We build drives for machine tools, and our vertical-axis customers want a replacement-size AC servo motor with a tapered shaft, holding brake and absolute encoder. It turns a ball screw through a rigid coupling. We'd have it made under contract, 6,000 a year. The rating is 2.8 kW at 3000 rpm, 12 N m at stall and 42 N m peak, from our 200 V amplifier, which gives up to 56 A. With the power off it has to hold 35 N m, and it lets go on 90 V DC. The encoder must still know its position after a shutdown, using the cabinet's 6 V battery, and give at least 50,000 steps a turn on 5 V.

It has to bolt onto existing machines. That means a 174 mm square flange, four M12 bolts on a 200 mm circle, and a spigot of 114.3 mm, 3 mm high. The shaft stands out 102 mm, with a 1:10 taper (32 mm across at 58 mm from its small end), an M20 x 1.5 thread and a 7 x 25 Woodruff key. Existing cables fit MS3102 receptacles 22-22P (power), 20-29P (feedback) and 10SL-3P (brake), all on top. Behind the flange there's 340 mm of length. Connectors, with their seats, may rise 140 mm above the shaft axis, and everything else stays within the flange's outline.

Coolant gets everywhere, so IP65, in shops up to 40 °C. The shaft must survive 4.4 kN across it at the key and 1.3 kN pushing it in, as occasional worst cases. With 1.2 kN across it all the time at full speed, the bearings should last 20,000 hours. Keep it under 30 kg. Fitters will hang it from M8 eyebolts, and they should be able to change the encoder without opening the rest of the motor.

## Design

**What the flange leaves for a motor**

The machine fixes the front. What I can choose is how to use a 174 mm square, 340 mm long, for a motor, a brake and an encoder. The power rating is consistent: 2.8 kW at 3000 rpm is 2800 / 314 = 8.9 N m, so the 12 N m at stall sets the winding and the 42 N m peak sets the iron.

The usual layout is a round stack in an aluminium sleeve. A 5 mm sleeve would take 10 mm off the stack's width, push the clamping bolts inward and put a joint in the heat path. I leave the sleeve out. The stack is an octagon, 169.4 mm across flats, and its painted rim is the outside of the motor. Four M6 tie bolts run through alternate corners and clamp it between a cast ring and a cast rear bracket. The front housing screws to the ring through the other four corners.

The laminations must also locate the rear bearing, and an octagon's edge is a poor register. So six round sheets at each end, 159.94 mm across, enter 160 mm bores in ring and bracket. A 6 mm spring pin stops the stack from turning and carries earth to the octagonal sheets.

The brake can sit at the back or the front. At the back, its 40 W coil would heat the encoder, and the load torque would cross the whole rotor to reach it. I put it in the front housing, just behind the front bearing. The length adds up to 82 housing + 37 ring + 74 stack + 67 bracket + 45 cap and its joint = 305 mm.

**Torque from ferrite**

Eight poles at 3000 rpm need 200 Hz. Ferrite on the rotor's surface can't give the air gap more than its own flux density. Set on edge like spokes, two 27 mm magnets feed each pole, whose pitch is π x 104 / 8 = 41 mm, so the flux is concentrated about 1.3 times. Rare-earth magnets would make a shorter motor, but the length is there, so I stay with ferrite: sixteen blocks in two rows of eight.

The rotor is 104 mm across in a 105.2 mm bore, a gap of 0.6 mm, and the core is 80 mm long. With 24 slots, cogging repeats every 15°, so I set the rotor's halves 7.5° apart and their cogging opposes. The rear half uses the same sheet turned over. Two stamped keys in each sheet drive the shaft. The end plates and tie rods are stainless, so they don't short the magnets.

Twelve coils of 21 turns, four strands of 0.95 mm, make three phases in star. I estimate 0.87 N m per ampere cold, so 15 A gives 13 N m. A phase holds about 28 m of 2.84 mm² copper, 0.17 Ω, and the stall loss is 3 x 15² x 0.17 = 115 W cold, about 165 W hot. Hot magnets need 16.4 A for the 12 N m, which makes it about 195 W, and the open brake's coil adds 40 W. The motor's sides have only 0.17 m², so the flange must carry part of that into the machine. The insulation is class F, with a thermal switch on the rear winding head.

**Shaft and bearings**

The bearing centres are 221 mm apart, and the key lies 73.5 mm ahead of the front one. A load of 4.4 kN there puts 4.4 x 294 / 221 = 5.9 kN on the front bearing. I use a 6208 in front, which locates the shaft, and a 6206 behind, which floats against a wave washer. The brake lies just behind the 6208, and non-contact seals would leave a gap for grease and coolant to reach its lining. So the 6208 has contact seals, at the cost of some heat. An inward push goes from the circlip through the 6208 to a shoulder in the housing. A pull goes to a screwed retainer.

The shaft is C45. Its highest nominal bending stress is at the 33.2 mm neck: 4400 N x 48.5 mm gives 213 N m, or 59 MPa. The circlip groove sees 55 MPa; even with a notch factor of three that is 165 MPa, well under the 305 MPa at which normalised C45 may yield. The constant 1.2 kN bends the groove by 45 MPa at every turn, notch included, against a fatigue limit above 200.

The shaft seal is 106 mm outside. That is odd for a 38 mm shaft, but the 80 mm bearing and 100 mm retainer can then go in through its bore from the front.

**Holding a vertical axis**

The brake closes by springs and opens by current. Eight springs of 180 N press an armature and a lined disc against a fixed plate. With two faces at a mean radius of 51.5 mm and a friction of 0.35, it holds 2 x 1440 x 0.35 x 0.0515 = 52 N m. At 0.24 it still holds 35.6.

To open, 1.2 T over the covered inner pole, 2,450 mm², pulls 1.4 kN, and the same flux returning through the outer pole adds about 0.8 kN. That beats the springs, but only across a small gap, so I set 0.3 mm. Three sizes control it: the spacers, the armature and the faced lining. Together they keep it between 0.23 and 0.37 mm without shims. The disc floats on a splined hub, shrunk and keyed to the shaft.

A brake that has lost its grip doesn't show it until the axis falls. So at every start, with nobody under the axis, the amplifier pushes the load down against the closed brake until the brake carries 35 N m. With hot magnets that takes 35 / (0.87 x 0.84) = 48 A of the 56, less what the weight adds and more as the iron saturates; the test of the peak torque sets the figure. If the shaft turns, the motor catches the load, and the axis may only be lowered to its rest.

**An encoder that doesn't feel the motor**

A code disc straight on the motor shaft would save two bearings, but it would follow the floating end's movement and couldn't be changed as a unit. Mine has its own housing and two preloaded 608 bearings. A moulded cross coupling with 0.8 mm of end play at each side joins it to a slot in the shaft. The glass disc has 1024 lines; divided by 64, that is 65,536 steps. A magnet and a battery-fed sensor count turns.

**Making 6,000**

The front housing, ring and bracket have thick corners, bolt pads and lugs, which suit gravity die casting in A356 with risers, then turning. The laminations are stamped. The cap is moulded in flame-retardant PBT with 30% glass. The small, even-walled encoder housing is pressure die-cast. The shaft, brake hub and encoder shaft are turned, with ground seats. Bearings, seals, magnets, springs' wire, receptacles and sensors are bought.

**Putting it together**

The brake is built and gauged on the bench, then screwed into the front housing. With 90 V on it the disc is free, and the finished rotor goes through. Bearing, circlip, retainer and seal follow from the front. The wound stator, already tied to ring and bracket, goes over the rotor and four M6 x 90 screws close the joint. The encoder goes on last, under the cap.

Every lead to a receptacle lies in a loop, so the receptacle lifts out for soldering. To change the encoder, take off four cap screws, unplug the leads and undo four M4 screws. The new unit's zero must then be taught against the rotor's poles.

**Check against the brief**

The model doesn't yet have the longer core that the 42 N m peak calls for.

- Mounting, shaft end and receptacles: met, to the given sizes.
- Length: met, 305 mm of 340. Connector height: met, 123 mm of 140. The rest stays within the flange.
- Mass: about 24 kg of 30, by estimate; to be weighed.
- 12 N m at stall: 13 N m at 15 A cold. Ferrite loses about 0.2% per kelvin, so with magnets 80 K warmer 15 A gives about 11 N m, and 12 needs some 16.4 A. A heat run at 40 °C must settle this and the 2.8 kW.
- 42 N m peak: not met hot. It needs 0.75 N m per ampere at 56 A, with the iron saturating; with magnets 80 K warmer there is only 0.87 x 0.84 = 0.73 even before that, or 41 N m. Before release the core must be made longer, and both the peak and the 2.8 kW at 3000 rpm tested on the amplifier; mass rises with it. How much longer depends on how far the iron saturates at 56 A, which has still to be worked out. Voltage sets the limit, not the 35 mm that is free: at full speed the 80 mm core already makes 0.87 x 314 / √3 = 158 V cold, and 115 mm would make 227, over the amplifier's 200. About 101 mm would use up all 200; there the hot 0.73 grows to 0.92, so saturation may take less than a fifth. If it takes more, length alone won't do, and the magnetic circuit must change.
- 35 N m holding: met by calculation down to a friction of 0.24; the lining's friction is to be tested. Oil on the lining would break that and could let the axis fall, so the 6208's contact seals hold back grease and coolant, and the amplifier has to prove the brake's 35 N m at every start, before the axis may run. The brief doesn't say that the amplifier has this test, so before release it must be confirmed or added. Release at 90 V: to be tested hot.
- Shaft loads: met as occasional loads. The 6208 sees 5.9 kN of its static 19 kN, and the 1.3 kN push puts 9 MPa on the circlip groove's 152 mm² face.
- Bearing life: met for fatigue; how long the grease lasts hot is to be tested. 1.2 kN at the key puts 1.6 kN on the 6208; (32.5 / 1.6)³ million turns is over 45,000 hours. At a constant 4.4 kN it would be only about 900.
- Encoder: 65,536 steps by layout; accuracy and memory on the battery to be tested. Its board runs at the bracket's heat, so I specify chips rated for 125 °C; the model shows the board without them.
- Encoder change: met, with only the cap off.
- IP65: lip seal, O-ring, gaskets, and sealant and varnish on the stack; to be tested. The bare stack depends on its paint.
- M8 eyebolts: met, one lug near each end on opposite sides. DIN 580 allows 140 kg straight up on a single M8, and the motor is about 24 kg.
- 6,000 a year: the processes suit it; not costed.

Two trade-offs remain. The shaft seal is a special size, made to order. The metal under the brake connector's seat is out of reach of the casting's risers and depends on a chill, so early castings should be sectioned there.

design.py (build123d, millimetres) builds the pieces and their assembly, and ends with product, the parts list, where each made piece names the folder of its shop programs. Its other words: bodies: what moves as one, the first standing still; joins: how the copies of a body hold; joints: a tree, each at 0 in the pose drawn; after: joints that move first; stops: copies that meet at the end of a range; springs: their two ends; cables: drawn only; order: each copy with the way it comes from, and how far; show: about six seconds of the product at work; beside: lies by the product; part_of: the larger machine; in_place: wound, tied or threaded where it sits; yearly: how many are made in a year; spec: the ratings, loads, sizes and flows of such a product; drives: what moves each axis; tolerances: datums, sizes and fits that matter, by piece. Part 1 of 3:

FILE: design.py
"""AC servo motor, 2.8 kW at 3000 rpm, with tapered shaft, holding brake and pulse coder.

Each piece is built with z along the motor's axis, from the shaft toward the cap, and y up.
A size named ..._AT is a station: its distance behind the flange face.
"""
import math

from build123d import *


# ---- Flange and body
FLANGE, FLANGE_R, FLANGE_T = 174, 15, 10.5
RIDGE = 7.5  # parting line round the flange
PAD_T, PAD_D, PAD_FOOT_D = 17, 32, 55  # bolt pads behind the flange
MOUNT_PCD, MOUNT_D = 200, 13.5  # four M12 bolts, as on the 174 flange of machine-tool servo motors
SPIGOT_D, SPIGOT_H = 114.3, 3
BODY, STACK_FLATS = 170, 169.4  # across the flats of the octagon: castings at their partings, and the stack
HOUSING_L, RING_L, STACK_L, BRACKET_L, CAP_L = 82, 37, 74, 67, 44
RING_AT = HOUSING_L
STACK_AT = RING_AT + RING_L
BRACKET_AT = STACK_AT + STACK_L
BACK_AT = BRACKET_AT + BRACKET_L
AXIS_HEIGHT = FLANGE / 2
DRAFT, CORE_DRAFT, STOCK = 0.6, 1.2, 1.2  # gravity die castings: outside, inside, and machining stock
BOLT_R = 85.5  # all body screws lie in the corners of the octagon
TIE_ANGLE, SCREW_ANGLE = 22.5, 67.5  # first tie bolt; first flange screw and cap screw
M6_CLEAR, M5_CLEAR, M4_CLEAR, M3_CLEAR = 6.6, 5.5, 4.5, 3.2
CAP_WASHER = (10, 5.3, 1)  # ISO 7089: outside, bore, thickness
TIE_WASHER = (11, 6.4, 0.7)  # DIN 6798 J, pressed flat
HEAD_SEAT_D, NUT_SEAT_D, TIE_SEAT_H = 12.5, 13.5, 1  # the bare spot faces that it bites
EARTH_WASHER, SHAFT_WASHER = (7.6, 4.6, 0.9), (33.6, 21.6, 4)  # DIN 127 B, pressed flat
SINK_D, SINK_H, BULGE_D = 11, 6.5, 15.8  # counterbores of the flange screws
LUG_X, LUG_R, LUG_THREAD, LUG_DEPTH = 52, 10, 8, 17  # for M8 eyebolts to DIN 580 or JIS B 1168
LUG_SEAT_D, LUG_SEAT_Y, LUG_MOUTH_D = 21, 84.5, 9  # spot face for the eyebolt's collar on the front lug, and the threads' chamfer
FRONT_LUG_AT = 21.5
HEAD_ROOM_D = 25  # for the ISO 7089 washer of the M12 mounting bolt beside the lug
BLEND, EDGE_R = 2, 1  # round the feet of the pedestals, and on the edges of flange and lugs
SEAM_EDGE = 0.6  # chamfer round the flange face and the front of the ring
EDGE_BREAK = 0.4  # what is left of a cast chamfer round the other faces that are cut
PRY_W, PRY_L, PRY_DEPTH = 9, 1.2, 1  # notch in the ring's rear edge
RIB_T = 4
ROOM_R = 78.8  # inside of the castings at their mouths
REGISTER_D, REGISTER_L, RING_BORE = 158, 11, 148
REGISTER_PLAY, PILOT_PLAY = 0.08, 0.04  # of the large registers and of the encoder's pilot
CORE_SEAT_D, CORE_PLAY = 160, 0.06  # bores of ring and bracket, which the round ends of the stack centre
RING_CONE_Z, RING_SEAT_Z, BRACKET_SEAT_L = 10, 13.3, 30  # they run on round the winding heads
CORD, CORD_GROOVE_W, CORD_GROOVE_H = 2, 2.65, 1.5  # O-ring on the register
HEAD_NOTCH_W, HEAD_NOTCH_L, HEAD_NOTCH_R = 15, 9, 80  # round the heads of the tie bolts
NUT_NOTCH_W, NUT_NOTCH_L, NUT_NOTCH_R = 19, 20, 78  # round their nuts
NUT_NOTCH_FLARE = 28  # from a floor that is round about the bolt
PIN_D, PIN_L, PIN_WALL = 6, 90, 1.2  # ISO 8752 spring pin that clocks and earths the stack
PIN_IN = (PIN_L - STACK_L) / 2
LABEL, LABEL_T, LABEL_AT = 49, 0.1, 161

# ---- Receptacles, to MS3102: flange, screw pitch, thread, height of the barrel, rear body, opening, pedestal top, station
POWER = dict(flange=41.3, pitch=31.75, barrel=34.9, high=19, rear=30, hole=32, top=100, at=236)  # 22-22P, 1 3/8-18 UNEF
FEEDBACK = dict(flange=38.1, pitch=29.4, barrel=31.75, high=19, rear=27, hole=32, top=87, at=283)  # 20-29P, 1 1/4-18 UNEF
BRAKE = dict(flange=25.4, pitch=18.3, barrel=15.9, high=14, rear=14, hole=16, top=95, at=63.5)  # 10SL-3P, 5/8-24 UNEF
SHELL_T, SHELL_REAR, CUP_L = 3.2, 8, 5  # flange; rear body and solder cups
POWER_PIN_D, POWER_PIN_PITCH, SIGNAL_PIN_D = 3.6, 10, 1.6
POWER_PINS = [(x * POWER_PIN_PITCH / 2, y * POWER_PIN_PITCH / 2) for y in (-1, 1) for x in (-1, 1)]
FEEDBACK_PINS = [(p.position.X, p.position.Y) for p in (*PolarLocations(8.6, 11, -90), *PolarLocations(4, 6, 15))]
BRAKE_PINS = [(p.position.X, p.position.Y) for p in PolarLocations(3.2, 3, 30)]
GASKET_T, GASKET_GAP = 1, 0.8  # their flat gaskets, free and squeezed
RIB_W, RIB_TOP, PANEL_W, PANEL_L = 26, 86.5, 21, 36  # raised rib in front of the brake receptacle

# ---- Cap
FOAM_T, STOP_H, STOP_D = 1.5, 1, 9.6  # its gasket, and the stops round the screws that leave it a third squeezed
CAP_AT = BACK_AT + STOP_H
CAP_RIM, CAP_RIM_T, CAP_BODY, CAP_DRAFT = 168, 7, 156, 1
CAP_WALL, SEAL_WALL = 3, 4  # the second is the wall that seals behind the nuts' notches
CAP_CORNER_R, CAP_ROOF_R, CAP_GROOVE_R = 2, CAP_WALL / 2, 0.8  # inside: beside the flutes, under the roof, and in the cored rim
FOAM_LAP = 1  # the gasket stands in past the wall by more than it can shift
FLUTE_R = 7.5  # room for the screw heads in the corners
GUSSET_PITCH, GUSSET_T, GUSSET_H, GUSSET_L = 14, 2, 4, 10

# ---- Shaft
TIP_AT, THREAD_D, THREAD_PITCH, RELIEF_D, RELIEF_L = -102, 20, 1.5, 17.7, 3
TAPER_AT, TAPER, GAUGE_D, GAUGE_L, TAPER_END_AT = -80, 0.1, 32, 58, -14  # taper 1:10
TAPER_D = GAUGE_D - TAPER * GAUGE_L
TAPER_END_D = TAPER_D + TAPER * (TAPER_END_AT - TAPER_AT)
NECK_D = TAPER_END_D + 0.4
TRACK_D, TRACK_AT, NECK_R = 38, -2.5, 0.8  # where the seal runs
TRACK_LEAD_D, TRACK_LEAD_L = 35, 2.6  # its 30 degree lead-in, DIN 3760
KEY_W, KEY_H, KEY_D, KEY_AT, KEY_DEPTH = 7, 10, 25, -51, 7.5  # Woodruff key, JIS B 1301
KEY_MOUTH_W, KEY_MOUTH_L, KEY_MOUTH_DEPTH = 2, 17.5, 3  # path of the 120 degree chamfer round its seat
FRONT_CENTRE, REAR_CENTRE = (3.15, 6.7, 7), (5, 10.6, 10.5)  # centre holes, DIN 332 A: pilot, cone, depth
SHRINK, JOURNAL_FIT = 0.06, 0.01  # interference of the shrunk seats, and of the bearings' journals (k5)
HUB_SEAT_D, COLLAR_D, ROTOR_SEAT_D, TAIL_D, END_D, END_AT = 47, 52, 36, 35.6, 24, 256
TAB_W, TAB_R, TAB_WAY_W, TAB_WAY_R = 5.9, 15.6, 6, 15.4  # two keys stamped in each rotor sheet, and their ways
TONGUE_W, TONGUE_H, TONGUE_L, TONGUE_LEAD, SLOT_DEPTH = 4, 5, 19, 0.7, 4.5  # greased cross coupling
LIP_T, LIP_ROOT, LIP_BEAD, LIP_SLIT = 1.1, 2.3, 8, 1  # each tongue ends in two spring lips
LIP_NIP, LIP_RELIEF = 0.15, 0.1  # their beads press it against the slot's other flank with 12 N each

# ---- Bearings and seal: bore, outside, width
SEAL_D, SEAL_W, SEAL_AT = 106, 8, -2.5
SEAL_FIT, LIP_FIT = 0.2, 0.8  # the seal's case is that much larger than its bore, and its lips smaller than the track
FRONT_BEARING, FRONT_BEARING_AT = (40, 80, 18), 13.5  # 6208
REAR_BEARING = (30, 62, 16)  # 6206
CODER_BEARING = (8, 22, 7)  # 608
SHOULDER_AT = FRONT_BEARING_AT + FRONT_BEARING[2]
RETAINER_D, RETAINER_BORE, RETAINER_T, RETAINER_R, RETAINER_NIP = 100, 71, 3, 45, 0.2
CLIP_40 = dict(t=1.75, lug=6, b=4.4, hole=2.5, wide=5, groove=37.5, gap=5.6, slot=1.85)  # DIN 471
WAVE_OD, WAVE_ID, WAVE_T, WAVE_H = 61.6, 52.3, 0.7, 2.8  # 5.5 high when free
CODER_WAVE = (21.6, 17.8, 0.3, 1.2)  # between the encoder's outer rings, 2.06 high when free
BACK_WALL, BRACKET_HUB_D, BRACKET_HUB_Z = 6, 74, 41
REAR_BEARING_AT = BACK_AT - BACK_WALL - WAVE_H - REAR_BEARING[2]
EARTH_R, EARTH_ANGLE, EARTH_Z, EARTH_DEPTH = 58, 135, 51, 9.5  # earth screw in the bracket
GROMMET_R, GROMMET_ANGLE, GROMMET_D, GROMMET_PITCH = 56, 45, 8, 2

# ---- Stator
SHEET = 0.5
END_SHEETS = 6  # round ones at each end of the stack
SHEETS, CORE_L = round(STACK_L / SHEET), STACK_L + 2 * END_SHEETS * SHEET
CORE_AT = STACK_AT - END_SHEETS * SHEET
CORE_END_AT = CORE_AT + CORE_L
SLOTS, BORE_D, TOOTH_W, SLOT_IN, SLOT_OUT, SLOT_MOUTH, SLOT_R = 24, 105.2, 7, 55, 71, 2.8, 2
SLOT_ANGLE = 360 / SLOTS
COIL_SPAN = 3 * SLOT_ANGLE
PAPER_T, WEDGE_T, CUFF, WEDGE_LAP = 0.3, 0.5, 3, 3.5  # class F insulation; it overlaps by the creepage distance or more
COIL_IN, COIL_INSET = SLOT_IN + 0.7, 0.95  # where the copper lies in the wedge
ARCH_RISE, ARCH_R, ARCH_OUT = 11.3, 7, 70.9  # head of a straight coil
KNEE_H, BOW_IN, BOW_OUT, BOW_H = 12.2, ARCH_OUT + PAPER_T, 78, 19.5  # head of a coil that is bent outward, 65% filled
LACINGS, LACING_T, LACING_W, LINK_D, LINK_TOP = 12, 0.4, 1.5, 2.4, 28.7  # ties round each head; at the rear they take in the coils' links

# ---- Rotor
POLES, ROTOR_D, POLE_R = 8, 104, 30
STAGGER = SLOT_ANGLE / 2  # between the rotor's halves, whose cogging cancels
MAGNET_IN, MAGNET_OUT, MAGNET_T, HOOK_GAP = 22, 49, 13, 10
BARRIER_IN, BARRIER_OUT, SPOKE_W, SHEET_PLAY = 19.5, 21.5, 1, 0.1
ROD_D, ROD_R, PLATE_D, PLATE_T = 8, 40, 100, 4
BALANCE_D, BALANCE_R = 12, 36  # pockets for putty in the end plates
ROTOR_AT, HALF_L = CORE_AT - PLATE_T, CORE_L / 2

# ---- Brake
CUP_AT, CUP_D, CUP_H, CUP_BORE, CUP_PILOT_D, CUP_PILOT_H = 35, 144, 27, 54, 72, 2.5
POCKET_IN, POCKET_OUT, POCKET_H = 41, 58, 20  # coil pocket
TRAY_WALL, TRAY_H, TRAY_DRAFT, TRAY_PLAY, COIL_H = 1.3, 19.5, 0.5, 0.15, 17.2  # its insulating tray
TRAY_R, COIL_EDGE = TRAY_WALL / 2, 0.7  # the tray's inside corners, and the coil's edges that clear them
BRAKE_BOLT_R, LEAD_HOLE_R, LEAD_HOLE_D, LEAD_D, LEAD_PITCH = 65.5, 49.5, 6, 1.3, 2.4
BRAKE_EARTH_R, BRAKE_EARTH_ANGLE, BRAKE_EARTH_DEPTH = 65, 101.25, 8  # earth screw in the cup's back
SPRINGS, SPRING_R, SPRING_D, SPRING_WIRE, SPRING_COILS, SPRING_FREE, SPRING_POCKET = 8, 65, 10, 1.8, 7, 26.8, 20  # 180 N each
AIR_GAP, ARMATURE_T, DISC_T, LINING_T, FIXED_T = 0.3, 7.6, 2.8, 3, 5.6
ARMATURE_BORE, PLATE_BORE = 60, 76  # the armature covers the inner pole, and the hub passes through the plate
DISC_D, LINING_D, LINING_BORE, ANCHORS, ANCHOR_D, ANCHOR_R = 115, 120, 86, 8, 6, 49.5  # the lining is moulded round the disc and through its holes
SPACER_D, SPACER_PLAY, SPACER_PILOT_D, SPACER_PILOT_L = 10, 0.3, 7.5, 2.5
MODULE, TEETH, SPLINE_PLAY, HUB_L, HUB_LEAD = 2, 34, 0.1, 22, 1.8
HUB_KEY_W, HUB_KEY_H, HUB_KEY_L, HUB_KEY_SUNK, HUB_KEY_WAY = 8, 7, 20, 4, 3.3  # DIN 6885 A
POLE_FACE_AT = CUP_AT + CUP_H
ARMATURE_AT = POLE_FACE_AT + AIR_GAP
DISC_AT = ARMATURE_AT + ARMATURE_T + LINING_T
FIXED_AT = DISC_AT + DISC_T + LINING_T
HUB_AT = ARMATURE_AT + ARMATURE_T + 1
SPACER_L = FIXED_AT - POLE_FACE_AT

# ---- Pulse coder; its heights count from the back of the bracket
CODER_D, CODER_WALL, CODER_FLOOR_Z, CODER_H = 70, 3, 10, 31.5
CODER_PILOT_D, CODER_PILOT_H, CODER_BEARING_Z, CODER_LIP_D, CODER_LIP_T = 30, 3, 8, 18, 2
CODER_MOUTH_D, CODER_MOUTH_Z, CODER_HUB_D = 26, 5, 28
CODER_FOOT_R, CODER_FOOT_D, CODER_FOOT_H = 40.5, 10, 13
BOND_GAP = 0.03  # for the retaining compound round its bearings
CODER_STOCK = 0.6  # machining stock of its pressure die casting
CODER_SPAN = CODER_BEARING[2] + CODER_WAVE[3]
CODER_BACK_Z = CODER_BEARING_Z + CODER_SPAN + CODER_BEARING[2]
CODE_DISC_D, CODE_DISC_BORE, CODE_DISC_T, CODE_DISC_Z, CODE_TRACK_R = 39, 13, 1, 28, 17.5  # to suit the iC-PN3924 array
CODER_FLANGE_D, CODER_FLANGE_T, CODER_STEP_D = 22, 2, 11
CODER_STUB_D, CODER_STUB_L, CODER_STUB_FIT = 6, 4.5, 0.03  # the driver is pressed on here
DRIVER_D, DRIVER_T, DRIVER_SLOT_L, DRIVER_SLOT_R = 25, 5.5, 22, 1.5  # its closed slot holds and centres the coupling
TURN_MAGNET_D, TURN_MAGNET_H = 6, 3
COUPLING_PLAY = 0.8  # at each end
COUPLING_AT = END_AT - SLOT_DEPTH + COUPLING_PLAY + TONGUE_H
DRIVER_Z = COUPLING_AT + TONGUE_H + COUPLING_PLAY - SLOT_DEPTH - BACK_AT
CODER_TIP_Z, CODER_END_Z = CODER_BEARING_Z - CODER_STUB_L, CODE_DISC_Z + CODE_DISC_T + 0.2
LAMP_D, LAMP_FLANGE_D, LAMP_HOLE_D, LAMP_Z, LAMP_LEGS, LAMP_ANGLE = 4.7, 5.4, 4.4, 12, 4, 180  # TO-46 can
BOARD_D, BOARD_T, BOARD_SCREW_R, BOARD_SCREW_ANGLE = 72, 1.6, 31.5, 30
BOARD_AT = BACK_AT + CODER_H
SOCKET_R, SOCKET_PITCH, SOCKET_DEEP, SOCKET_H, PLUG_OUT = 31, 1.25, 4.05, 4.25, 3  # JST GH
SOCKETS = {"feedback": (8, 90), "thermal": (2, 0), "lamp": (2, 180)}  # ways, angle on the board

BASE = (Align.CENTER, Align.CENTER, Align.MIN)


# ================================================================ shared features
def level(z):
    return Plane.XY.offset(z)


def facing_front(z):
    """A plane at z whose normal points toward the shaft."""
    return Plane((0, 0, z), x_dir=(1, 0, 0), z_dir=(0, 0, -1))


def on_top(y, z, x=0):
    """A plane at height y over the axis, whose normal points up."""
    return Plane((x, y, z), x_dir=(1, 0, 0), z_dir=(0, 1, 0))


def lean(height, angle):
    return height * math.tan(math.radians(angle))


def octagon(flats):
    with BuildSketch() as shape:
        RegularPolygon(flats / 2, 8, major_radius=False, rotation=22.5)
    return shape.sketch


def section(points, rounded=(), radius=1):
    """A half section (r, z) to revolve about z, with the corners of the listed points rounded."""
    with BuildSketch(Plane.XZ) as half:
        Polygon(*points, align=None)
        if rounded:
            fillet([v for v in half.vertices() if any(math.dist((v.X, v.Y), points[k]) < 1e-6 for k in rounded)], radius)
    return half.sketch


def drafted(sketch, z, front, back, angle=DRAFT):
    """A prism that narrows both ways from the parting at z."""
    with BuildPart() as prism:
        with BuildSketch(level(z)):
            add(sketch)
        extrude(amount=back - z, taper=angle)
        with BuildSketch(level(z)):
            add(sketch)
        extrude(amount=front - z, taper=angle)
    return prism.part


def pedestal(size, z, foot, stock=0.0, blend=0.0):
    """The square seat of a receptacle, blended into a flat that lies at the height foot."""
    top = size["top"] + stock
    side = size["flange"] + 1 + 2 * lean(size["top"] - foot, 1.5)
    with BuildPart() as seat:
        with BuildSketch(on_top(foot - 1, z)):
            RectangleRounded(side, side, 4)
        extrude(amount=top - foot + 1, taper=1.5)
        if stock:
            chamfer(seat.faces().sort_by(Axis.Y)[-1].edges(), stock + EDGE_BREAK)
        if blend:
            with BuildSketch(on_top(foot - 1, z)):
                RectangleRounded(side + 2 * blend + 0.2, side + 2 * blend + 0.2, 4.1 + blend)
            extrude(amount=0.6)
            fillet(seat.faces().filter_by(Axis.Y).sort_by(Axis.Y)[1].inner_wires()[0].edges(), blend)
    return seat.part


def cored_lead_hole(size, start=0):
    """The blind hole that the slide casts in a pedestal; the mill opens its floor."""
    r, floor = size["hole"] / 2 - STOCK, ROOM_R + 3
    with BuildPart() as hole:
        with Locations(on_top(floor, size["at"] - start)):
            Cone(r - lean(size["top"] - floor, 3), r, size["top"] + STOCK - floor, align=BASE)
    return hole.part


def receptacle_screws(size):
    return GridLocations(size["pitch"], size["pitch"], 2, 2)


def notches(width, floor, radius):
    """Four notches that open outward round the tie bolts."""
    with BuildSketch() as shape:
        with PolarLocations(floor + 15, 4, TIE_ANGLE):
            RectangleRounded(30, width, radius)
    return shape.sketch


def nut_notches():
    """Four notches with a round floor about the tie bolts, flaring outward."""
    r, flare = BOLT_R - NUT_NOTCH_R - 0.5, math.radians(NUT_NOTCH_FLARE)
    x, y, reach = -r * math.sin(flare), r * math.cos(flare), 2 * r
    with BuildSketch() as shape:
        with PolarLocations(BOLT_R, 4, TIE_ANGLE):
            Circle(r)
            Polygon((x, -y), (x + reach, -y - lean(reach, NUT_NOTCH_FLARE)), (x + reach, y + lean(reach, NUT_NOTCH_FLARE)), (x, y), align=None)
    return shape.sketch


def ring_of(outside, bore, height, edge=0.0):
    with BuildPart() as ring:
        with BuildSketch():
            Circle(outside / 2)
            Circle(bore / 2, mode=Mode.SUBTRACT)
        extrude(amount=height)
        if edge:
            chamfer(ring.edges().filter_by(GeomType.CIRCLE), edge)
    return ring.part


def tapped(d, depth):
    """A blind thread, down from the current places, with the drilled room under it."""
    core = TAP_DRILL[d] / 2
    drilled = depth + 2 * PITCH[d]
    with BuildPart() as hole:
        revolve(section([(0, 1), (d / 2, 1), (d / 2, -depth), (core, -depth), (core, -drilled), (0, -drilled - lean(core, 20))]), Axis.Z)
    return hole.part


def lug_thread():
    with BuildPart() as hole:
        add(tapped(LUG_THREAD, LUG_DEPTH))
        Cone(0, LUG_MOUTH_D / 2, LUG_MOUTH_D / 2, align=(Align.CENTER, Align.CENTER, Align.MAX))
    return hole.part


PITCH = {3: 0.5, 4: 0.7, 5: 0.8, 6: 1, 8: 1.25}
TAP_DRILL = {3: 2.5, 4: 3.3, 5: 4.2, 6: 5, 8: 6.8}
TAP_DEPTH = {3: 8, 4: 11.5, 5: 14.5, 6: 16.5}


# ================================================================ housings
HOUSING_ROOM_R, HOUSING_FLOOR, HOUSING_WEB, HOUSING_HUB_R, HOUSING_RIB_Z = 77.8, 6.5, 19.5, 46, 31
RECESS_R = RETAINER_D / 2 + 0.5
RECESS_Z = FRONT_BEARING_AT + RETAINER_NIP


def front_housing_casting():
    back, seat = HOUSING_L + STOCK, CUP_AT + STOCK
    seal, race, lip = SEAL_D / 2 - STOCK, FRONT_BEARING[1] / 2 - STOCK, CUP_PILOT_D / 2 - STOCK
    with BuildPart() as casting:
        # flange with its four bolt pads
        with BuildSketch(level(RIDGE)) as outline:
            RectangleRounded(FLANGE, FLANGE, FLANGE_R)
        extrude(amount=FLANGE_T - RIDGE, taper=2)
        fillet(casting.faces().sort_by(Axis.Z)[-1].edges(), EDGE_R)
        with BuildPart():
            extrude(outline.sketch, amount=PAD_T - RIDGE, taper=2)
            with Locations(level(FLANGE_T - EDGE_R)), PolarLocations(MOUNT_PCD / 2, 4, 45):
                Cone(PAD_FOOT_D / 2, PAD_D / 2, PAD_T - FLANGE_T + EDGE_R, align=BASE, mode=Mode.INTERSECT)
        extrude(outline.sketch, amount=-RIDGE - STOCK, taper=9)
        chamfer(casting.faces().sort_by(Axis.Z)[0].edges(), STOCK + SEAM_EDGE)
        with BuildPart() as bulges:
            with Locations(facing_front(RIDGE)), PolarLocations(BOLT_R, 4, -SCREW_ANGLE):
                Cone(BULGE_D / 2, BULGE_D / 2 - lean(RIDGE + STOCK, 1.5), RIDGE + STOCK, align=BASE)
            chamfer(bulges.edges().group_by(Axis.Z)[0], STOCK + EDGE_BREAK)
        with Locations(facing_front(STOCK)):
            Cone(SPIGOT_D / 2 + STOCK + 0.2, SPIGOT_D / 2 + STOCK, SPIGOT_H + 2 * STOCK, align=BASE)
        # octagonal body with the lifting lug
        with BuildSketch(level(RIDGE)):
            add(octagon(BODY))
        extrude(amount=back - RIDGE, taper=DRAFT)
        chamfer(casting.faces().sort_by(Axis.Z)[-1].edges(), STOCK + EDGE_BREAK)
        with BuildPart() as lug:
            with BuildSketch(level(RIDGE)):
                Rectangle(BODY, BODY)
            extrude(amount=HOUSING_L / 2, taper=DRAFT)
            with BuildSketch(Plane.XZ.offset(-BODY / 2)) as plan:
                edge, end = -LUG_X - LUG_R, FRONT_LUG_AT + LUG_R
                Polygon((edge - 0.6, RIDGE), (-LUG_X / 2, RIDGE), (-LUG_X / 2, end), (edge + 0.2, end), align=None)
                fillet(plan.vertices().group_by(Axis.Y)[-1].sort_by(Axis.X)[0], LUG_R)
            extrude(amount=BODY / 5, mode=Mode.INTERSECT)
            fillet([e for e in lug.faces().sort_by(Axis.Y)[-1].edges() if e.center().Z > RIDGE + 1 and e.center().X < -LUG_X / 2 - 1], EDGE_R)
        with Locations(level(PAD_T)), PolarLocations(MOUNT_PCD / 2, 1, 135):
            Cone(HEAD_ROOM_D / 2, HEAD_ROOM_D / 2 + lean(FRONT_LUG_AT, 1.5), FRONT_LUG_AT, align=BASE, mode=Mode.SUBTRACT)
        # rib with its sunk panel, and the pedestal of the brake receptacle
        with BuildPart() as rib:
            with BuildSketch(on_top(BODY / 2 - 2, (RIDGE + BRAKE["at"]) / 2)):
                Rectangle(RIB_W, BRAKE["at"] - RIDGE)
            extrude(amount=RIB_TOP - BODY / 2 + 2, taper=3)
            fillet(rib.faces().sort_by(Axis.Y)[-1].edges().filter_by(Axis.Z), EDGE_R)
        with BuildSketch(on_top(RIB_TOP, FLANGE_T + 0.5 + PANEL_L / 2)):
            RectangleRounded(PANEL_W, PANEL_L, 1.5)
        extrude(amount=BODY / 2 - RIB_TOP, taper=5, mode=Mode.SUBTRACT)
        add(pedestal(BRAKE, BRAKE["at"], BODY / 2 - 0.5, STOCK, BLEND))
        add(cored_lead_hole(BRAKE), mode=Mode.SUBTRACT)
        # the room for the brake, and the cored seats of seal and bearing
        revolve(section([(0, back), (HOUSING_ROOM_R, back), (HOUSING_ROOM_R - lean(back, CORE_DRAFT), HOUSING_FLOOR), (SEAL_D / 2 + 5.7, HOUSING_FLOOR),
                         (SEAL_D / 2 + 4, HOUSING_WEB), (HOUSING_HUB_R + 0.7, HOUSING_WEB), (HOUSING_HUB_R, seat), (lip, seat),
                         (lip - 0.4, SHOULDER_AT - STOCK), (0, SHOULDER_AT - STOCK)], (2, 3, 4, 5), 2), Axis.Z, mode=Mode.SUBTRACT)
        step = SEAL_AT + SEAL_W - STOCK
        revolve(section([(0, -SPIGOT_H - STOCK), (seal + 0.2, -SPIGOT_H - STOCK), (seal - 0.3, step), (RECESS_R - STOCK + 0.2, step),
                         (RECESS_R - STOCK - 0.3, RECESS_Z - STOCK), (race + 0.2, RECESS_Z - STOCK), (race - 0.5, SHOULDER_AT - STOCK),
                         (0, SHOULDER_AT - STOCK)], (4, 6), 1), Axis.Z, mode=Mode.SUBTRACT)
        # ribs, and bosses for the brake and the retainer
        with BuildPart():
            with BuildSketch(level(HOUSING_FLOOR - 1)):
                with PolarLocations((HOUSING_HUB_R + HOUSING_ROOM_R) / 2, 8, TIE_ANGLE):
                    Rectangle(HOUSING_ROOM_R - HOUSING_HUB_R + 4, RIB_T + 1)
            extrude(amount=HOUSING_RIB_Z - HOUSING_FLOOR + 1, taper=2)
            with Locations(level(HOUSING_FLOOR - 1)), PolarLocations(BRAKE_BOLT_R, 4, TIE_ANGLE):
                Cone(6.5, 5.4, seat - HOUSING_FLOOR + 1, align=BASE)
            with Locations(level(HOUSING_WEB - 1)), PolarLocations(RETAINER_R + 0.5, 4, SCREW_ANGLE):
                Cone(5, 4.4, HOUSING_RIB_Z - HOUSING_WEB + 1, align=BASE)
            Cylinder(SEAL_D / 2 + 1, RECESS_Z + 2, align=BASE, mode=Mode.SUBTRACT)
        # cored leads of the mounting holes
        with Locations(level(RIDGE), facing_front(RIDGE)), PolarLocations(MOUNT_PCD / 2, 4, 45):
            Cone(3.7, 4.2, PAD_T - RIDGE, align=BASE, mode=Mode.SUBTRACT)
    return casting.part


def housing_front_bore():
    """The turned profile (r, z) from the spigot's face inward."""
    seal, race, lip, step = SEAL_D / 2, FRONT_BEARING[1] / 2, CUP_PILOT_D / 2, SEAL_AT + SEAL_W
    return [(seal + 0.5, -SPIGOT_H), (seal, -SPIGOT_H + 1), (seal, step), (RECESS_R, step), (RECESS_R, RECESS_Z), (race + 0.7, RECESS_Z),
            (race, RECESS_Z + 0.7), (race, SHOULDER_AT), (lip, SHOULDER_AT), (lip, CUP_AT + 2)]


def housing_rear_bore():
    r, floor = REGISTER_D / 2, HOUSING_L - REGISTER_L - 0.5
    return [(r + 0.7, HOUSING_L), (r, HOUSING_L - 1.5), (r, floor), (HOUSING_ROOM_R - 1, floor)]


def make_front_housing():
    with BuildPart() as housing:
        add(front_housing_casting())
        # flange face, spigot, seal bore and bearing seat
        r = SPIGOT_D / 2
        revolve(section([(0, -SPIGOT_H - 2), (FLANGE, -SPIGOT_H - 2), (FLANGE, 0), (r, 0), (r, -SPIGOT_H + 0.5), (r - 0.5, -SPIGOT_H),
                         *housing_front_bore(), (0, CUP_AT + 2)]), Axis.Z, mode=Mode.SUBTRACT)
        # rear face, register and seat of the brake
        revolve(section([(0, HOUSING_L + 2), (FLANGE, HOUSING_L + 2), (FLANGE, HOUSING_L), *housing_rear_bore(),
                         (CUP_D / 2 + 1, housing_rear_bore()[-1][1]), (CUP_D / 2 + 1, CUP_AT), (0, CUP_AT)]), Axis.Z, mode=Mode.SUBTRACT)
        with Locations(facing_front(0)):
            with PolarLocations(MOUNT_PCD / 2, 4, 45):
                CounterSinkHole(MOUNT_D / 2, MOUNT_D / 2 + EDGE_BREAK, PAD_T + 1, 90)
            with PolarLocations(BOLT_R, 4, -SCREW_ANGLE):
                CounterBoreHole(M6_CLEAR / 2, SINK_D / 2, SINK_H, HOUSING_L + 1)
                CounterSinkHole(SINK_D / 2, SINK_D / 2 + EDGE_BREAK, SINK_H, 90)
        with Locations(level(PAD_T)), PolarLocations(MOUNT_PCD / 2, 4, 45):
            Cone(0, MOUNT_D / 2 + EDGE_BREAK, MOUNT_D / 2 + EDGE_BREAK, align=(Align.CENTER, Align.CENTER, Align.MAX), mode=Mode.SUBTRACT)
        with Locations(facing_front(RECESS_Z)), PolarLocations(RETAINER_R, 4, -SCREW_ANGLE):
            add(tapped(4, TAP_DEPTH[4]), mode=Mode.SUBTRACT)
        with Locations(level(CUP_AT)), PolarLocations(BRAKE_BOLT_R, 4, TIE_ANGLE):
            add(tapped(5, TAP_DEPTH[5]), mode=Mode.SUBTRACT)
        add(receptacle_seat(BRAKE, BRAKE["at"]), mode=Mode.SUBTRACT)
        with Locations(on_top(LUG_SEAT_Y, FRONT_LUG_AT, -LUG_X)):
            Cylinder(LUG_SEAT_D / 2, LUG_R, align=BASE, mode=Mode.SUBTRACT)
            add(lug_thread(), mode=Mode.SUBTRACT)
    return housing.part


def receptacle_seat(size, z):
    """What is cut from a cast pedestal: its face, its opening and four threads."""
    with BuildPart() as cut:
        with Locations(on_top(size["top"], z)):
            Box(size["flange"] + 6, size["flange"] + 6, 2, align=BASE)
            Cylinder(size["hole"] / 2, 2 * (size["top"] - ROOM_R + 5))
            with receptacle_screws(size):
                add(tapped(3, TAP_DEPTH[3]))
    return cut.part


RING_STEP_Z = RING_CONE_Z + STOCK  # where the two cores meet
HEAD_SEAT_Z = HEAD_NOTCH_L + TIE_SEAT_H


def stator_ring_casting():
    back, tip, bore = RING_L + STOCK, -REGISTER_L - STOCK, RING_BORE / 2
    with BuildPart() as casting:
        add(drafted(octagon(STACK_FLATS), HEAD_NOTCH_L, -STOCK, back, DRAFT))
        chamfer(casting.faces().sort_by(Axis.Z)[0].edges(), STOCK + SEAM_EDGE)
        with Locations(facing_front(0)):
            Cone(REGISTER_D / 2 + STOCK, REGISTER_D / 2 + STOCK - 0.3, -tip, align=BASE)
        with BuildSketch(level(HEAD_NOTCH_L)):
            add(notches(HEAD_NOTCH_W, HEAD_NOTCH_R + 0.4, 4))
        extrude(amount=-HEAD_NOTCH_L - STOCK, taper=-1.5, mode=Mode.SUBTRACT)
        with BuildSketch(level(RING_L - PRY_L)), Locations((0, STACK_FLATS / 2)):
            Rectangle(PRY_W, 2 * PRY_DEPTH)
        extrude(amount=PRY_L + STOCK, taper=-3, mode=Mode.SUBTRACT)
        revolve(section([(0, tip), (bore + lean(RING_STEP_Z - tip, 2), tip), (bore, RING_STEP_Z), (ROOM_R - lean(back - RING_SEAT_Z, CORE_DRAFT), RING_SEAT_Z + STOCK / 2),
                         (ROOM_R, back), (0, back)]), Axis.Z, mode=Mode.SUBTRACT)
    return casting.part


def ring_bore():
    r = CORE_SEAT_D / 2
    return [(r + 0.4, RING_L), (r, RING_L - 0.5), (r, RING_SEAT_Z), (RING_BORE / 2, RING_CONE_Z)]


def ring_register():
    r = (REGISTER_D - REGISTER_PLAY) / 2
    return [(r - 0.4, -REGISTER_L), (r, -REGISTER_L + 0.7), (r, 0)]


CORD_Z = -CORD_GROOVE_W - 1.65  # next to the shoulder, so that a wide land leads and centres


def pin_hole():
    with BuildPart() as hole:
        r, deep = PIN_D / 2, PIN_IN + 1
        revolve(section([(0, 1), (r + 1.4, 1), (r, -0.4), (r, -deep), (0, -deep - lean(r, 20))]), Axis.Z)
    return hole.part


def make_stator_ring():
    with BuildPart() as ring:
        add(stator_ring_casting())
        revolve(section([(0, -REGISTER_L - 2), (FLANGE, -REGISTER_L - 2), (FLANGE, 0), *ring_register()[::-1], (0, -REGISTER_L)]), Axis.Z, mode=Mode.SUBTRACT)
        with Locations(level(CORD_Z)):
            add(ring_of(REGISTER_D + 2, REGISTER_D - 2 * CORD_GROOVE_H, CORD_GROOVE_W), mode=Mode.SUBTRACT)
        split(bisect_by=level(RING_L), keep=Keep.BOTTOM)
        revolve(section([(0, RING_L), *ring_bore(), (0, RING_CONE_Z)]), Axis.Z, mode=Mode.SUBTRACT)
        with PolarLocations(BOLT_R, 4, TIE_ANGLE):
            Cylinder(HEAD_SEAT_D / 2, HEAD_SEAT_Z, align=BASE, mode=Mode.SUBTRACT)
        with Locations(level(RING_L)):
            with PolarLocations(BOLT_R, 4, TIE_ANGLE):
                Hole(M6_CLEAR / 2, RING_L)
            with PolarLocations(BOLT_R, 1, SCREW_ANGLE):
                add(pin_hole(), mode=Mode.SUBTRACT)
        with Locations(facing_front(0)), PolarLocations(BOLT_R, 4, -SCREW_ANGLE):
            add(tapped(6, TAP_DEPTH[6]), mode=Mode.SUBTRACT)
    return ring.part


BRACKET_PARTING = POWER["at"] - BRACKET_AT
BRACKET_FLOOR = BRACKET_L - BACK_WALL
NUT_Z = BRACKET_L - NUT_NOTCH_L
NUT_SEAT_Z = NUT_Z - TIE_SEAT_H


def rear_bracket_casting():
    back, race, pilot = BRACKET_L + STOCK, REAR_BEARING[1] / 2 - STOCK, CODER_PILOT_D / 2 - STOCK
    hub, hub_end = BRACKET_HUB_D / 2, BRACKET_HUB_Z - STOCK
    with BuildPart() as casting:
        add(drafted(octagon(BODY), BRACKET_PARTING, -STOCK, back))
        ends = casting.edges().group_by(Axis.Z)
        chamfer(ends[0] + ends[-1], STOCK + EDGE_BREAK)
        # lifting lug and pedestal of the power receptacle
        with BuildPart() as lug:
            with BuildSketch(mode=Mode.PRIVATE) as square:
                Rectangle(BODY, BODY)
            add(drafted(square.sketch, BRACKET_PARTING, 0, back))
            with BuildSketch(on_top(BODY / 2, BRACKET_PARTING, LUG_X - LUG_R * 1.5)):
                SlotCenterToCenter(3 * LUG_R, 2 * LUG_R)
            extrude(amount=-BODY / 5, mode=Mode.INTERSECT)
            fillet([e for e in lug.edges() if e.bounding_box().min.Y > BODY / 2 - 1 and abs(e.center().Z - BRACKET_PARTING) > 1], EDGE_R)
        add(pedestal(POWER, BRACKET_PARTING, BODY / 2, STOCK, BLEND))
        add(cored_lead_hole(POWER, BRACKET_AT), mode=Mode.SUBTRACT)
        # the room for the winding head, round the bearing's hub
        revolve(section([(0, -STOCK), (ROOM_R, -STOCK), (ROOM_R - lean(BRACKET_L, CORE_DRAFT), BRACKET_FLOOR), (hub + 0.8, BRACKET_FLOOR), (hub, hub_end),
                         (race + 0.2, hub_end), (race - 0.5, BRACKET_FLOOR - STOCK), (pilot + 0.2, BRACKET_FLOOR - STOCK), (pilot - 0.3, back), (0, back)],
                        (2, 3), 2), Axis.Z, mode=Mode.SUBTRACT)
        # ribs, walls behind the notches, and bosses for the pulse coder and the earth screw
        inside = facing_front(BRACKET_FLOOR + 1)
        with BuildSketch(inside):
            with PolarLocations((hub + ROOM_R) / 2, 8, TIE_ANGLE):
                Rectangle(ROOM_R - hub + 4, RIB_T + 0.5)
        extrude(amount=10, taper=3)
        with BuildPart():
            with BuildSketch(level(BRACKET_FLOOR + 1)):
                add(notches(NUT_NOTCH_W + 9, NUT_NOTCH_R - 5, 11))
            extrude(amount=NUT_Z - BRACKET_FLOOR - 6, taper=2.5)
            Cylinder(ROOM_R + 1, BRACKET_L, align=BASE, mode=Mode.INTERSECT)
        with Locations(inside):
            with PolarLocations(CODER_FOOT_R, 4, -TIE_ANGLE):
                Cone(5.6, 4.9, 14, align=BASE)
            with PolarLocations(EARTH_R, 1, -EARTH_ANGLE):
                Cone(5.6, 5, BRACKET_FLOOR + 1 - EARTH_Z + STOCK, align=BASE)
        # the nuts' notches, whose floors are chamfered down past the spot faces
        with BuildPart(mode=Mode.SUBTRACT):
            brink = NUT_SEAT_Z - EDGE_BREAK
            with BuildSketch(level(brink)):
                add(nut_notches())
            extrude(amount=back - brink, taper=-1.5)
            with BuildSketch(level(brink)):
                add(octagon(BODY))
            extrude(amount=NUT_Z - brink, taper=45, mode=Mode.SUBTRACT)
    return casting.part


def bracket_mouth():
    r = CORE_SEAT_D / 2
    return [(r + 0.4, 0), (r, 0.5), (r, BRACKET_SEAT_L), (r - 2.5, BRACKET_SEAT_L + 2.5)]


def bracket_bore():
    race, pilot = REAR_BEARING[1] / 2, CODER_PILOT_D / 2
    return [(race + 0.7, BRACKET_HUB_Z), (race, BRACKET_HUB_Z + 0.7), (race, BRACKET_FLOOR), (pilot, BRACKET_FLOOR), (pilot, BRACKET_L + 1)]


def make_rear_bracket():
    with BuildPart() as bracket:
        add(rear_bracket_casting())
        split(bisect_by=level(0), keep=Keep.TOP)
        split(bisect_by=level(BRACKET_L), keep=Keep.BOTTOM)
        revolve(section([(0, 0), *bracket_mouth(), (0, bracket_mouth()[-1][1])]), Axis.Z, mode=Mode.SUBTRACT)
        with Locations(level(NUT_SEAT_Z)), PolarLocations(BOLT_R, 4, TIE_ANGLE):
            Cylinder(NUT_SEAT_D / 2, NUT_NOTCH_L, align=BASE, mode=Mode.SUBTRACT)
        outer = BRACKET_HUB_D / 2 + 1
        revolve(section([(0, BRACKET_HUB_Z - 2), (outer, BRACKET_HUB_Z - 2), (outer, BRACKET_HUB_Z), *bracket_bore(), (0, BRACKET_L + 1)]), Axis.Z, mode=Mode.SUBTRACT)
        with Locations(facing_front(0)):
            with PolarLocations(BOLT_R, 4, -TIE_ANGLE):
                Hole(M6_CLEAR / 2, NUT_Z + 1)
            with PolarLocations(BOLT_R, 1, -SCREW_ANGLE):
                add(pin_hole(), mode=Mode.SUBTRACT)
        with Locations(facing_front(EARTH_Z)), PolarLocations(EARTH_R, 1, -EARTH_ANGLE):
            Cylinder(7, 2, align=BASE, mode=Mode.SUBTRACT)
            add(tapped(4, EARTH_DEPTH), mode=Mode.SUBTRACT)
        with Locations(level(BRACKET_L)):
            with PolarLocations(BOLT_R, 4, SCREW_ANGLE):
                add(tapped(5, TAP_DEPTH[5]), mode=Mode.SUBTRACT)
            with PolarLocations(CODER_FOOT_R, 4, TIE_ANGLE):
                add(tapped(4, TAP_DEPTH[4]), mode=Mode.SUBTRACT)
            with PolarLocations(GROMMET_R, 1, GROMMET_ANGLE):
                Hole(GROMMET_D / 2, BACK_WALL + 1)
        add(receptacle_seat(POWER, BRACKET_PARTING), mode=Mode.SUBTRACT)
        with Locations(on_top(BODY / 2, BRACKET_PARTING, LUG_X)):
            add(lug_thread(), mode=Mode.SUBTRACT)
    return bracket.part


def fluted(flats, flute, height, edge=0.0):
    """An octagon with a flute in each corner, drafted toward the back."""
    with BuildPart() as prism:
        extrude(octagon(flats), amount=height, taper=CAP_DRAFT)
        if edge:
            fillet(prism.faces().sort_by(Axis.Z)[-1].edges(), edge)
        with PolarLocations(BOLT_R, 8, TIE_ANGLE):
            Cone(flute, flute + lean(height, CAP_DRAFT), height, align=BASE, mode=Mode.SUBTRACT)
    return prism.part


def cap_room():
    with BuildPart() as room:
        add(fluted(CAP_BODY - 2 * CAP_WALL, FLUTE_R + CAP_WALL, CAP_L - CAP_WALL))
        with PolarLocations(BOLT_R, 4, TIE_ANGLE):
            Cone(FLUTE_R + SEAL_WALL, FLUTE_R + SEAL_WALL + lean(CAP_L, CAP_DRAFT), CAP_L, align=BASE, mode=Mode.SUBTRACT)
        fillet(room.edges().filter_by_position(Axis.Z, CAP_WALL, CAP_L - 2 * CAP_WALL), CAP_CORNER_R)
        fillet(room.faces().sort_by(Axis.Z)[-1].edges(), CAP_ROOF_R)
    return room.part


def cap_groove():
    deep = CAP_RIM_T - CAP_WALL
    with BuildPart() as groove:
        extrude(octagon(CAP_RIM - 2 * CAP_WALL), amount=deep, taper=3)
        with BuildPart(mode=Mode.SUBTRACT):
            extrude(octagon(CAP_BODY), amount=deep, taper=-3)
            with PolarLocations(BOLT_R, 8, TIE_ANGLE):
                Cone(FLUTE_R, FLUTE_R - lean(deep, 3), deep, align=BASE, mode=Mode.SUBTRACT)
        with PolarLocations(BOLT_R, 4, SCREW_ANGLE):
            Cone(5, 5 + lean(deep, 3), deep, align=BASE, mode=Mode.SUBTRACT)
        fillet(groove.edges().group_by(Axis.Z)[-1], CAP_GROOVE_R)
    return groove.part


CAP_SOCKET_Z = FEEDBACK["at"] - CAP_AT
INSERT_D, INSERT_L = 4, 6


def make_cap():
    with BuildPart() as cap:
        add(fluted(CAP_BODY, FLUTE_R, CAP_L, 1.5))
        with BuildSketch() as rim:
            add(octagon(CAP_RIM))
            fillet(rim.vertices(), 6)
        extrude(amount=CAP_RIM_T, taper=1.5)
        fillet(cap.faces().filter_by(Axis.Z).sort_by(Axis.Z)[1].inner_wires()[0].edges(), 0.8)
        # three gussets on each slanting side
        for side in range(45, 360, 90):
            for k in (-1, 0, 1):
                with BuildSketch(Plane.XZ.rotated((0, 0, side)).offset(k * GUSSET_PITCH)):
                    foot = CAP_BODY / 2 - 1
                    Polygon((foot, CAP_RIM_T - 1), (foot + GUSSET_H + 2, CAP_RIM_T - 1), (foot, CAP_RIM_T + GUSSET_L), align=None)
                extrude(amount=GUSSET_T / 2, both=True)
        add(pedestal(FEEDBACK, CAP_SOCKET_Z, CAP_BODY / 2 - 1))
        add(cap_room(), mode=Mode.SUBTRACT)
        with Locations(level(-STOP_H)), PolarLocations(BOLT_R, 4, SCREW_ANGLE):
            Cone(STOP_D / 2 - lean(STOP_H, 3), STOP_D / 2, STOP_H, align=BASE)
            Cone(M5_CLEAR / 2 + 0.15, M5_CLEAR / 2, STOP_H + CAP_RIM_T, align=BASE, mode=Mode.SUBTRACT)
        # the rim is cored from its face, round the screws' bosses
        add(cap_groove(), mode=Mode.SUBTRACT)
        with Locations(on_top(FEEDBACK["top"], CAP_SOCKET_Z)):
            with Locations((0, 0, -14)):
                Cone(FEEDBACK["hole"] / 2, FEEDBACK["hole"] / 2 + 0.3, 14, align=BASE, mode=Mode.SUBTRACT)
            with receptacle_screws(FEEDBACK):
                Hole(INSERT_D / 2, INSERT_L + 3.5)
    return cap.part


def make_cap_gasket():
    with BuildPart() as gasket:
        with BuildSketch() as flat:
            add(octagon(CAP_RIM))
            with PolarLocations(BOLT_R + 7, 4, SCREW_ANGLE):
                SlotCenterToCenter(14, STOP_D + 0.8, mode=Mode.SUBTRACT)
            with BuildSketch(mode=Mode.SUBTRACT):
                add(octagon(CAP_BODY - 2 * (CAP_WALL + FOAM_LAP)))
                with PolarLocations(BOLT_R, 8, TIE_ANGLE):
                    Circle(FLUTE_R + SEAL_WALL + FOAM_LAP, mode=Mode.SUBTRACT)
        extrude(amount=FOAM_T)
    return gasket.part


def make_label():
    with BuildPart() as label:
        with BuildSketch():
            RectangleRounded(LABEL, LABEL, 1)
        extrude(amount=LABEL_T)
    return label.part


# ================================================================ stator
def slot_half(r, inset=0.0):
    """Half the width of a slot between parallel teeth."""
    return lean(r, SLOT_ANGLE / 2) - (TOOTH_W / 2 + inset) / math.cos(math.radians(SLOT_ANGLE / 2))


def slot_shape(inset, start):
    """The slot that lies along x, drawn in by inset, from the radius start outward."""
    end = SLOT_OUT - inset
    with BuildSketch() as shape:
        Polygon((start, -slot_half(start, inset)), (end, -slot_half(end, inset)), (end, slot_half(end, inset)), (start, slot_half(start, inset)), align=None)
        fillet(shape.vertices().group_by(Axis.X)[-1], SLOT_R - inset)
    return shape.sketch


def slot_punch():
    with BuildSketch() as shape:
        add(slot_shape(0, SLOT_IN))
        with Locations((BORE_D / 2 + 1, 0)):
            Rectangle(5, SLOT_MOUTH)
    return shape.sketch


def stator_sheet(outline):
    with BuildSketch() as flat:
        add(outline)
        Circle(BORE_D / 2, mode=Mode.SUBTRACT)
        with PolarLocations(0, SLOTS):
            add(slot_punch(), mode=Mode.SUBTRACT)
    return flat.sketch


def make_stator_lamination():
    with BuildPart() as lamination:
        with BuildSketch(mode=Mode.PRIVATE) as outline:
            add(octagon(STACK_FLATS))
            fillet(outline.vertices(), 1)
        extrude(stator_sheet(outline.sketch), amount=SHEET)
        with PolarLocations(BOLT_R, 4, TIE_ANGLE):
            Hole(M6_CLEAR / 2)
        with PolarLocations(BOLT_R, 1, SCREW_ANGLE):
            Hole(PIN_D / 2)
    return lamination.part


def make_end_lamination():
    with BuildPart() as lamination:
        with BuildSketch(mode=Mode.PRIVATE) as outline:
            Circle((CORE_SEAT_D - CORE_PLAY) / 2)
        extrude(stator_sheet(outline.sketch), amount=SHEET)
    return lamination.part

def make_slot_liner():
    with BuildPart() as liner:
        with BuildSketch():
            add(slot_shape(0, SLOT_IN))
            add(slot_shape(PAPER_T, SLOT_IN - 1), mode=Mode.SUBTRACT)
        extrude(amount=CORE_L / 2 + CUFF, both=True)
    return liner.part


def make_slot_wedge():
    """A channel whose legs lie inside those of the liner."""
    with BuildPart() as wedge:
        with BuildSketch():
            for wall, mode in ((0, Mode.ADD), (WEDGE_T, Mode.SUBTRACT)):
                with BuildSketch(mode=mode) as skin:
                    add(slot_shape(PAPER_T + wall, SLOT_IN + wall))
                    fillet(skin.vertices().group_by(Axis.X)[0], PAPER_T + WEDGE_T - wall)
            with Locations((SLOT_IN, 0)):
                Rectangle(2 * WEDGE_LAP, SLOT_OUT, mode=Mode.INTERSECT)
        extrude(amount=CORE_L / 2 + CUFF, both=True)
    return wedge.part


def coil_half(r):
    """Half the width of a coil's side, which narrows toward the wedge."""
    return slot_half(r, PAPER_T + (COIL_INSET - PAPER_T) * (SLOT_OUT - PAPER_T - r) / (SLOT_OUT - PAPER_T - COIL_IN))


def coil_side():
    with BuildSketch() as shape:
        Polygon(*[(r, side * coil_half(r)) for r, side in ((COIL_IN, -1), (SLOT_OUT - PAPER_T, -1), (SLOT_OUT - PAPER_T, 1), (COIL_IN, 1))], align=None)
        fillet(shape.vertices().group_by(Axis.X)[-1], SLOT_R - PAPER_T)
    return shape.sketch


def whole_coil(quarter):
    """A coil about the x axis, from the quarter that rises out of the slot along x."""
    with BuildPart() as coil:
        add(quarter, rotation=(0, 0, -COIL_SPAN / 2))
        mirror(about=Plane.XZ)
        mirror(about=Plane.XY)
    return coil.part


ARCH_Z = CORE_L / 2 + ARCH_RISE
ARCH_AXIS = Axis((ARCH_R / math.tan(math.radians(COIL_SPAN / 2)), ARCH_R, 0), (0, 0, 1))


def arch_top(r):
    """Height of a straight coil's head over the core."""
    return ARCH_RISE + ARCH_R + coil_half(r)


def make_straight_coil():
    with BuildPart() as quarter:
        extrude(coil_side(), amount=ARCH_Z)
        revolve(quarter.faces().sort_by(Axis.Z)[-1], Axis((0, ARCH_R, ARCH_Z), (-1, 0, 0)), 90)
        revolve(quarter.faces().filter_by(Plane.XZ).sort_by(Axis.Y)[-1], ARCH_AXIS, COIL_SPAN / 2)
        Cylinder(ARCH_OUT, 2 * CORE_L, rotation=(0, 0, 180), mode=Mode.INTERSECT)  # the forming die presses the head round
    return whole_coil(quarter.part)


def make_bent_coil():
    foot = CORE_L / 2 + CUFF + 0.3
    with BuildPart() as quarter:
        extrude(coil_side(), amount=foot + 3)
        with BuildPart():  # the knee that turns outward
            with BuildSketch(level(foot)):
                Polygon(*[(r, side * (slot_half(r) + 0.4)) for r, side in ((COIL_IN - 0.4, -1), (BOW_OUT - 0.6, -1), (BOW_OUT - 0.6, 1), (COIL_IN - 0.4, 1))], align=None)
            knee = extrude(amount=KNEE_H - CUFF - 0.3)
            fillet(knee.edges().group_by(Axis.Z)[-1] + knee.edges().filter_by(Axis.Z), 2.5)
        with BuildSketch(Plane.XZ.rotated((0, 0, -3))):
            with Locations(((BOW_IN + BOW_OUT) / 2, (foot + 0.2 + CORE_L / 2 + BOW_H) / 2)):
                RectangleRounded(BOW_OUT - BOW_IN, CORE_L / 2 + BOW_H - foot - 0.2, 2)
        revolve(axis=Axis.Z, revolution_arc=COIL_SPAN / 2 + 3)
    return whole_coil(quarter.part)


def make_phase_paper():
    """A band between the two layers of a head, with a flap folded in over each pair of knees; z counts from the core's face."""
    window = SLOT_ANGLE + 11
    with BuildPart() as paper:
        with Locations(level(CUFF)):
            add(ring_of(2 * BOW_IN, 2 * ARCH_OUT, BOW_H - CUFF))
        for k in range(SLOTS // 4):
            start = (0, 0, COIL_SPAN / 2 + (4 * k + 2) * SLOT_ANGLE - window / 2)
            for inner, outer, low, high, mode in ((COIL_IN, BOW_OUT, 0, KNEE_H, Mode.SUBTRACT), (COIL_IN, BOW_IN, KNEE_H, KNEE_H + PAPER_T, Mode.ADD)):
                with BuildSketch(Plane.XZ.rotated(start)):
                    Polygon((inner, low), (outer, low), (outer, high), (inner, high), align=None)
                revolve(axis=Axis.Z, revolution_arc=window, mode=mode)
    return paper.part


def head_skin(crown, inner, outer):
    """A layer round the half section of a winding head, whose top runs through the points of crown."""
    points = [(ARCH_OUT, CUFF), (BOW_OUT, CUFF), *crown, (COIL_IN, ARCH_RISE + ARCH_R - coil_half(COIL_IN))]
    with BuildSketch(Plane.XZ) as skin:
        for amount, mode in ((outer, Mode.ADD), (inner, Mode.SUBTRACT)):
            with BuildSketch(mode=mode):
                Polygon(*points, align=None)
                if amount:
                    offset(amount=amount)
    return skin.sketch


FRONT_CROWN = [(BOW_OUT, BOW_H), (ARCH_OUT, arch_top(ARCH_OUT)), (COIL_IN, arch_top(COIL_IN))]
REAR_CROWN = [(BOW_OUT, BOW_H + 4), (ARCH_OUT + 2.5, LINK_TOP), (ARCH_OUT - 4, LINK_TOP), (COIL_IN, arch_top(COIL_IN) + 3.5)]


def make_front_head_tape():
    """It covers the head toward the ring and the brake."""
    with BuildPart() as tape:
        revolve(head_skin(FRONT_CROWN, 0, PAPER_T), Axis.Z)
        revolve(section([(0, 0), (BOW_OUT + 1, 0), (BOW_OUT + 1, CUFF), (BOW_OUT - 1, CUFF), (BOW_OUT - 1, BOW_H - 1), (COIL_IN + 1, BOW_H - 1),
                         (COIL_IN + 1, LINK_TOP), (0, LINK_TOP)]), Axis.Z, mode=Mode.SUBTRACT)
    return tape.part


def make_rear_head_tape():
    with BuildPart() as tape:
        with Locations(level(CUFF)):
            add(ring_of(2 * (BOW_OUT + PAPER_T), 2 * BOW_OUT, REAR_CROWN[0][1] - CUFF))
    return tape.part


def make_lacing(crown):
    with BuildPart() as lacing:
        extrude(head_skin(crown, PAPER_T, PAPER_T + LACING_T), amount=LACING_W / 2, both=True)
    return lacing.part


SWITCH_IN, SWITCH_OUT, SWITCH_T = SLOT_IN + 2, SLOT_IN + 9, 3.5


def make_thermal_switch():
    """In its sleeve, lying on the head of a straight coil."""
    with BuildPart() as switch:
        with BuildSketch(Plane.XZ.offset(-ARCH_R)) as shape:
            Polygon(*[(r, CORE_L / 2 + arch_top(r) + up) for r, up in ((SWITCH_IN, 0), (SWITCH_OUT, 0), (SWITCH_OUT, SWITCH_T), (SWITCH_IN, SWITCH_T))], align=None)
            fillet(shape.vertices().sort_by(Axis.Y)[2:], 1)
        revolve(axis=ARCH_AXIS, revolution_arc=COIL_SPAN / 2)
    return switch.part


# ================================================================ rotor
# The poles stand half the stagger off the rods and keys, so the sheets of the rear half are those of the front half turned over.
POLE_ANGLE = STAGGER / 2


def rotor_outline():
    with BuildSketch() as shape:
        with PolarLocations(ROTOR_D / 2 - POLE_R, POLES, POLE_ANGLE):
            Circle(POLE_R)
    return shape.sketch


def rotor_windows():
    """Magnet pockets with their hooks, and the flux barriers under them."""
    with BuildSketch() as shape:
        Circle(BARRIER_OUT)
        Circle(BARRIER_IN, mode=Mode.SUBTRACT)
        with PolarLocations(BARRIER_IN, POLES, POLE_ANGLE):  # spokes keep the eight pole sectors in one stamping
            Rectangle(10, SPOKE_W, mode=Mode.SUBTRACT)
        with PolarLocations((MAGNET_IN + MAGNET_OUT) / 2, POLES, POLE_ANGLE + 180 / POLES):
            Rectangle(MAGNET_OUT - MAGNET_IN + SHEET_PLAY, MAGNET_T + SHEET_PLAY)
        with PolarLocations((BARRIER_OUT + ROTOR_D / 2) / 2, POLES, POLE_ANGLE + 180 / POLES):
            Rectangle(ROTOR_D / 2 - BARRIER_OUT + 2, HOOK_GAP)
    return shape.sketch


def rotor_bore():
    with BuildSketch() as shape:
        Circle((ROTOR_SEAT_D + SHEET_PLAY) / 2)
        with PolarLocations(TAB_R + TAB_W / 2, 2, 90):
            RectangleRounded(TAB_W, TAB_W, 0.4, mode=Mode.SUBTRACT)
    return shape.sketch


def make_rotor_lamination():
    with BuildPart() as lamination:
        with BuildSketch():
            add(rotor_outline())
            add(rotor_windows(), mode=Mode.SUBTRACT)
            add(rotor_bore(), mode=Mode.SUBTRACT)
            with PolarLocations(ROD_R, POLES):
                Circle((ROD_D + SHEET_PLAY) / 2, mode=Mode.SUBTRACT)
        extrude(amount=SHEET)
    return lamination.part


def make_magnet():
    with BuildPart() as magnet:
        Box(MAGNET_OUT - MAGNET_IN, MAGNET_T, HALF_L - 2 * SHEET_PLAY, align=BASE)
        chamfer(magnet.edges().filter_by(Axis.Z), 0.4)
    return magnet.part


def make_rotor_plate():
    with BuildPart() as plate:
        add(ring_of(PLATE_D, ROTOR_SEAT_D, PLATE_T))
        with PolarLocations(ROD_R, POLES):
            Cylinder(ROD_D / 2 - 0.015, PLATE_T, align=BASE, mode=Mode.SUBTRACT)
        with PolarLocations(BALANCE_R, POLES, 180 / POLES):
            Cylinder(BALANCE_D / 2, PLATE_T, align=BASE, mode=Mode.SUBTRACT)
    return plate.part


def make_putty():
    with BuildPart() as putty:
        Cylinder(BALANCE_D / 2, PLATE_T, align=BASE)
    return putty.part


def make_rotor_rod():
    with BuildPart() as rod:
        Cylinder(ROD_D / 2, CORE_L + 2 * PLATE_T, align=BASE)
        chamfer(rod.edges().filter_by(GeomType.CIRCLE), 0.5)
    return rod.part


def shaft_front():
    """The profile (r, z) from the thread to the collar, without its grooves."""
    thread, small, neck, track, race = THREAD_D / 2, TAPER_D / 2, NECK_D / 2, TRACK_D / 2, (FRONT_BEARING[0] + JOURNAL_FIT) / 2
    hub, collar, lead = (HUB_SEAT_D + SHRINK) / 2, COLLAR_D / 2, SEAL_AT + SEAL_W + 1
    return [(thread - 1.2, TIP_AT), (thread, TIP_AT + 1.2), (thread, TAPER_AT), (small - 0.5, TAPER_AT), (small + 0.025, TAPER_AT + 0.5),
            (TAPER_END_D / 2, TAPER_END_AT), (neck, TAPER_END_AT + 0.2), (neck, TRACK_AT), (TRACK_LEAD_D / 2, TRACK_AT), (track, TRACK_AT + TRACK_LEAD_L),
            (track, lead), (race, lead + 1), (race, SHOULDER_AT), (hub - 0.2, SHOULDER_AT), (hub - 0.2, HUB_AT - 1), (hub, HUB_AT), (hub, HUB_AT + HUB_L),
            (collar - 0.5, HUB_AT + HUB_L), (collar, HUB_AT + HUB_L + 0.5)]
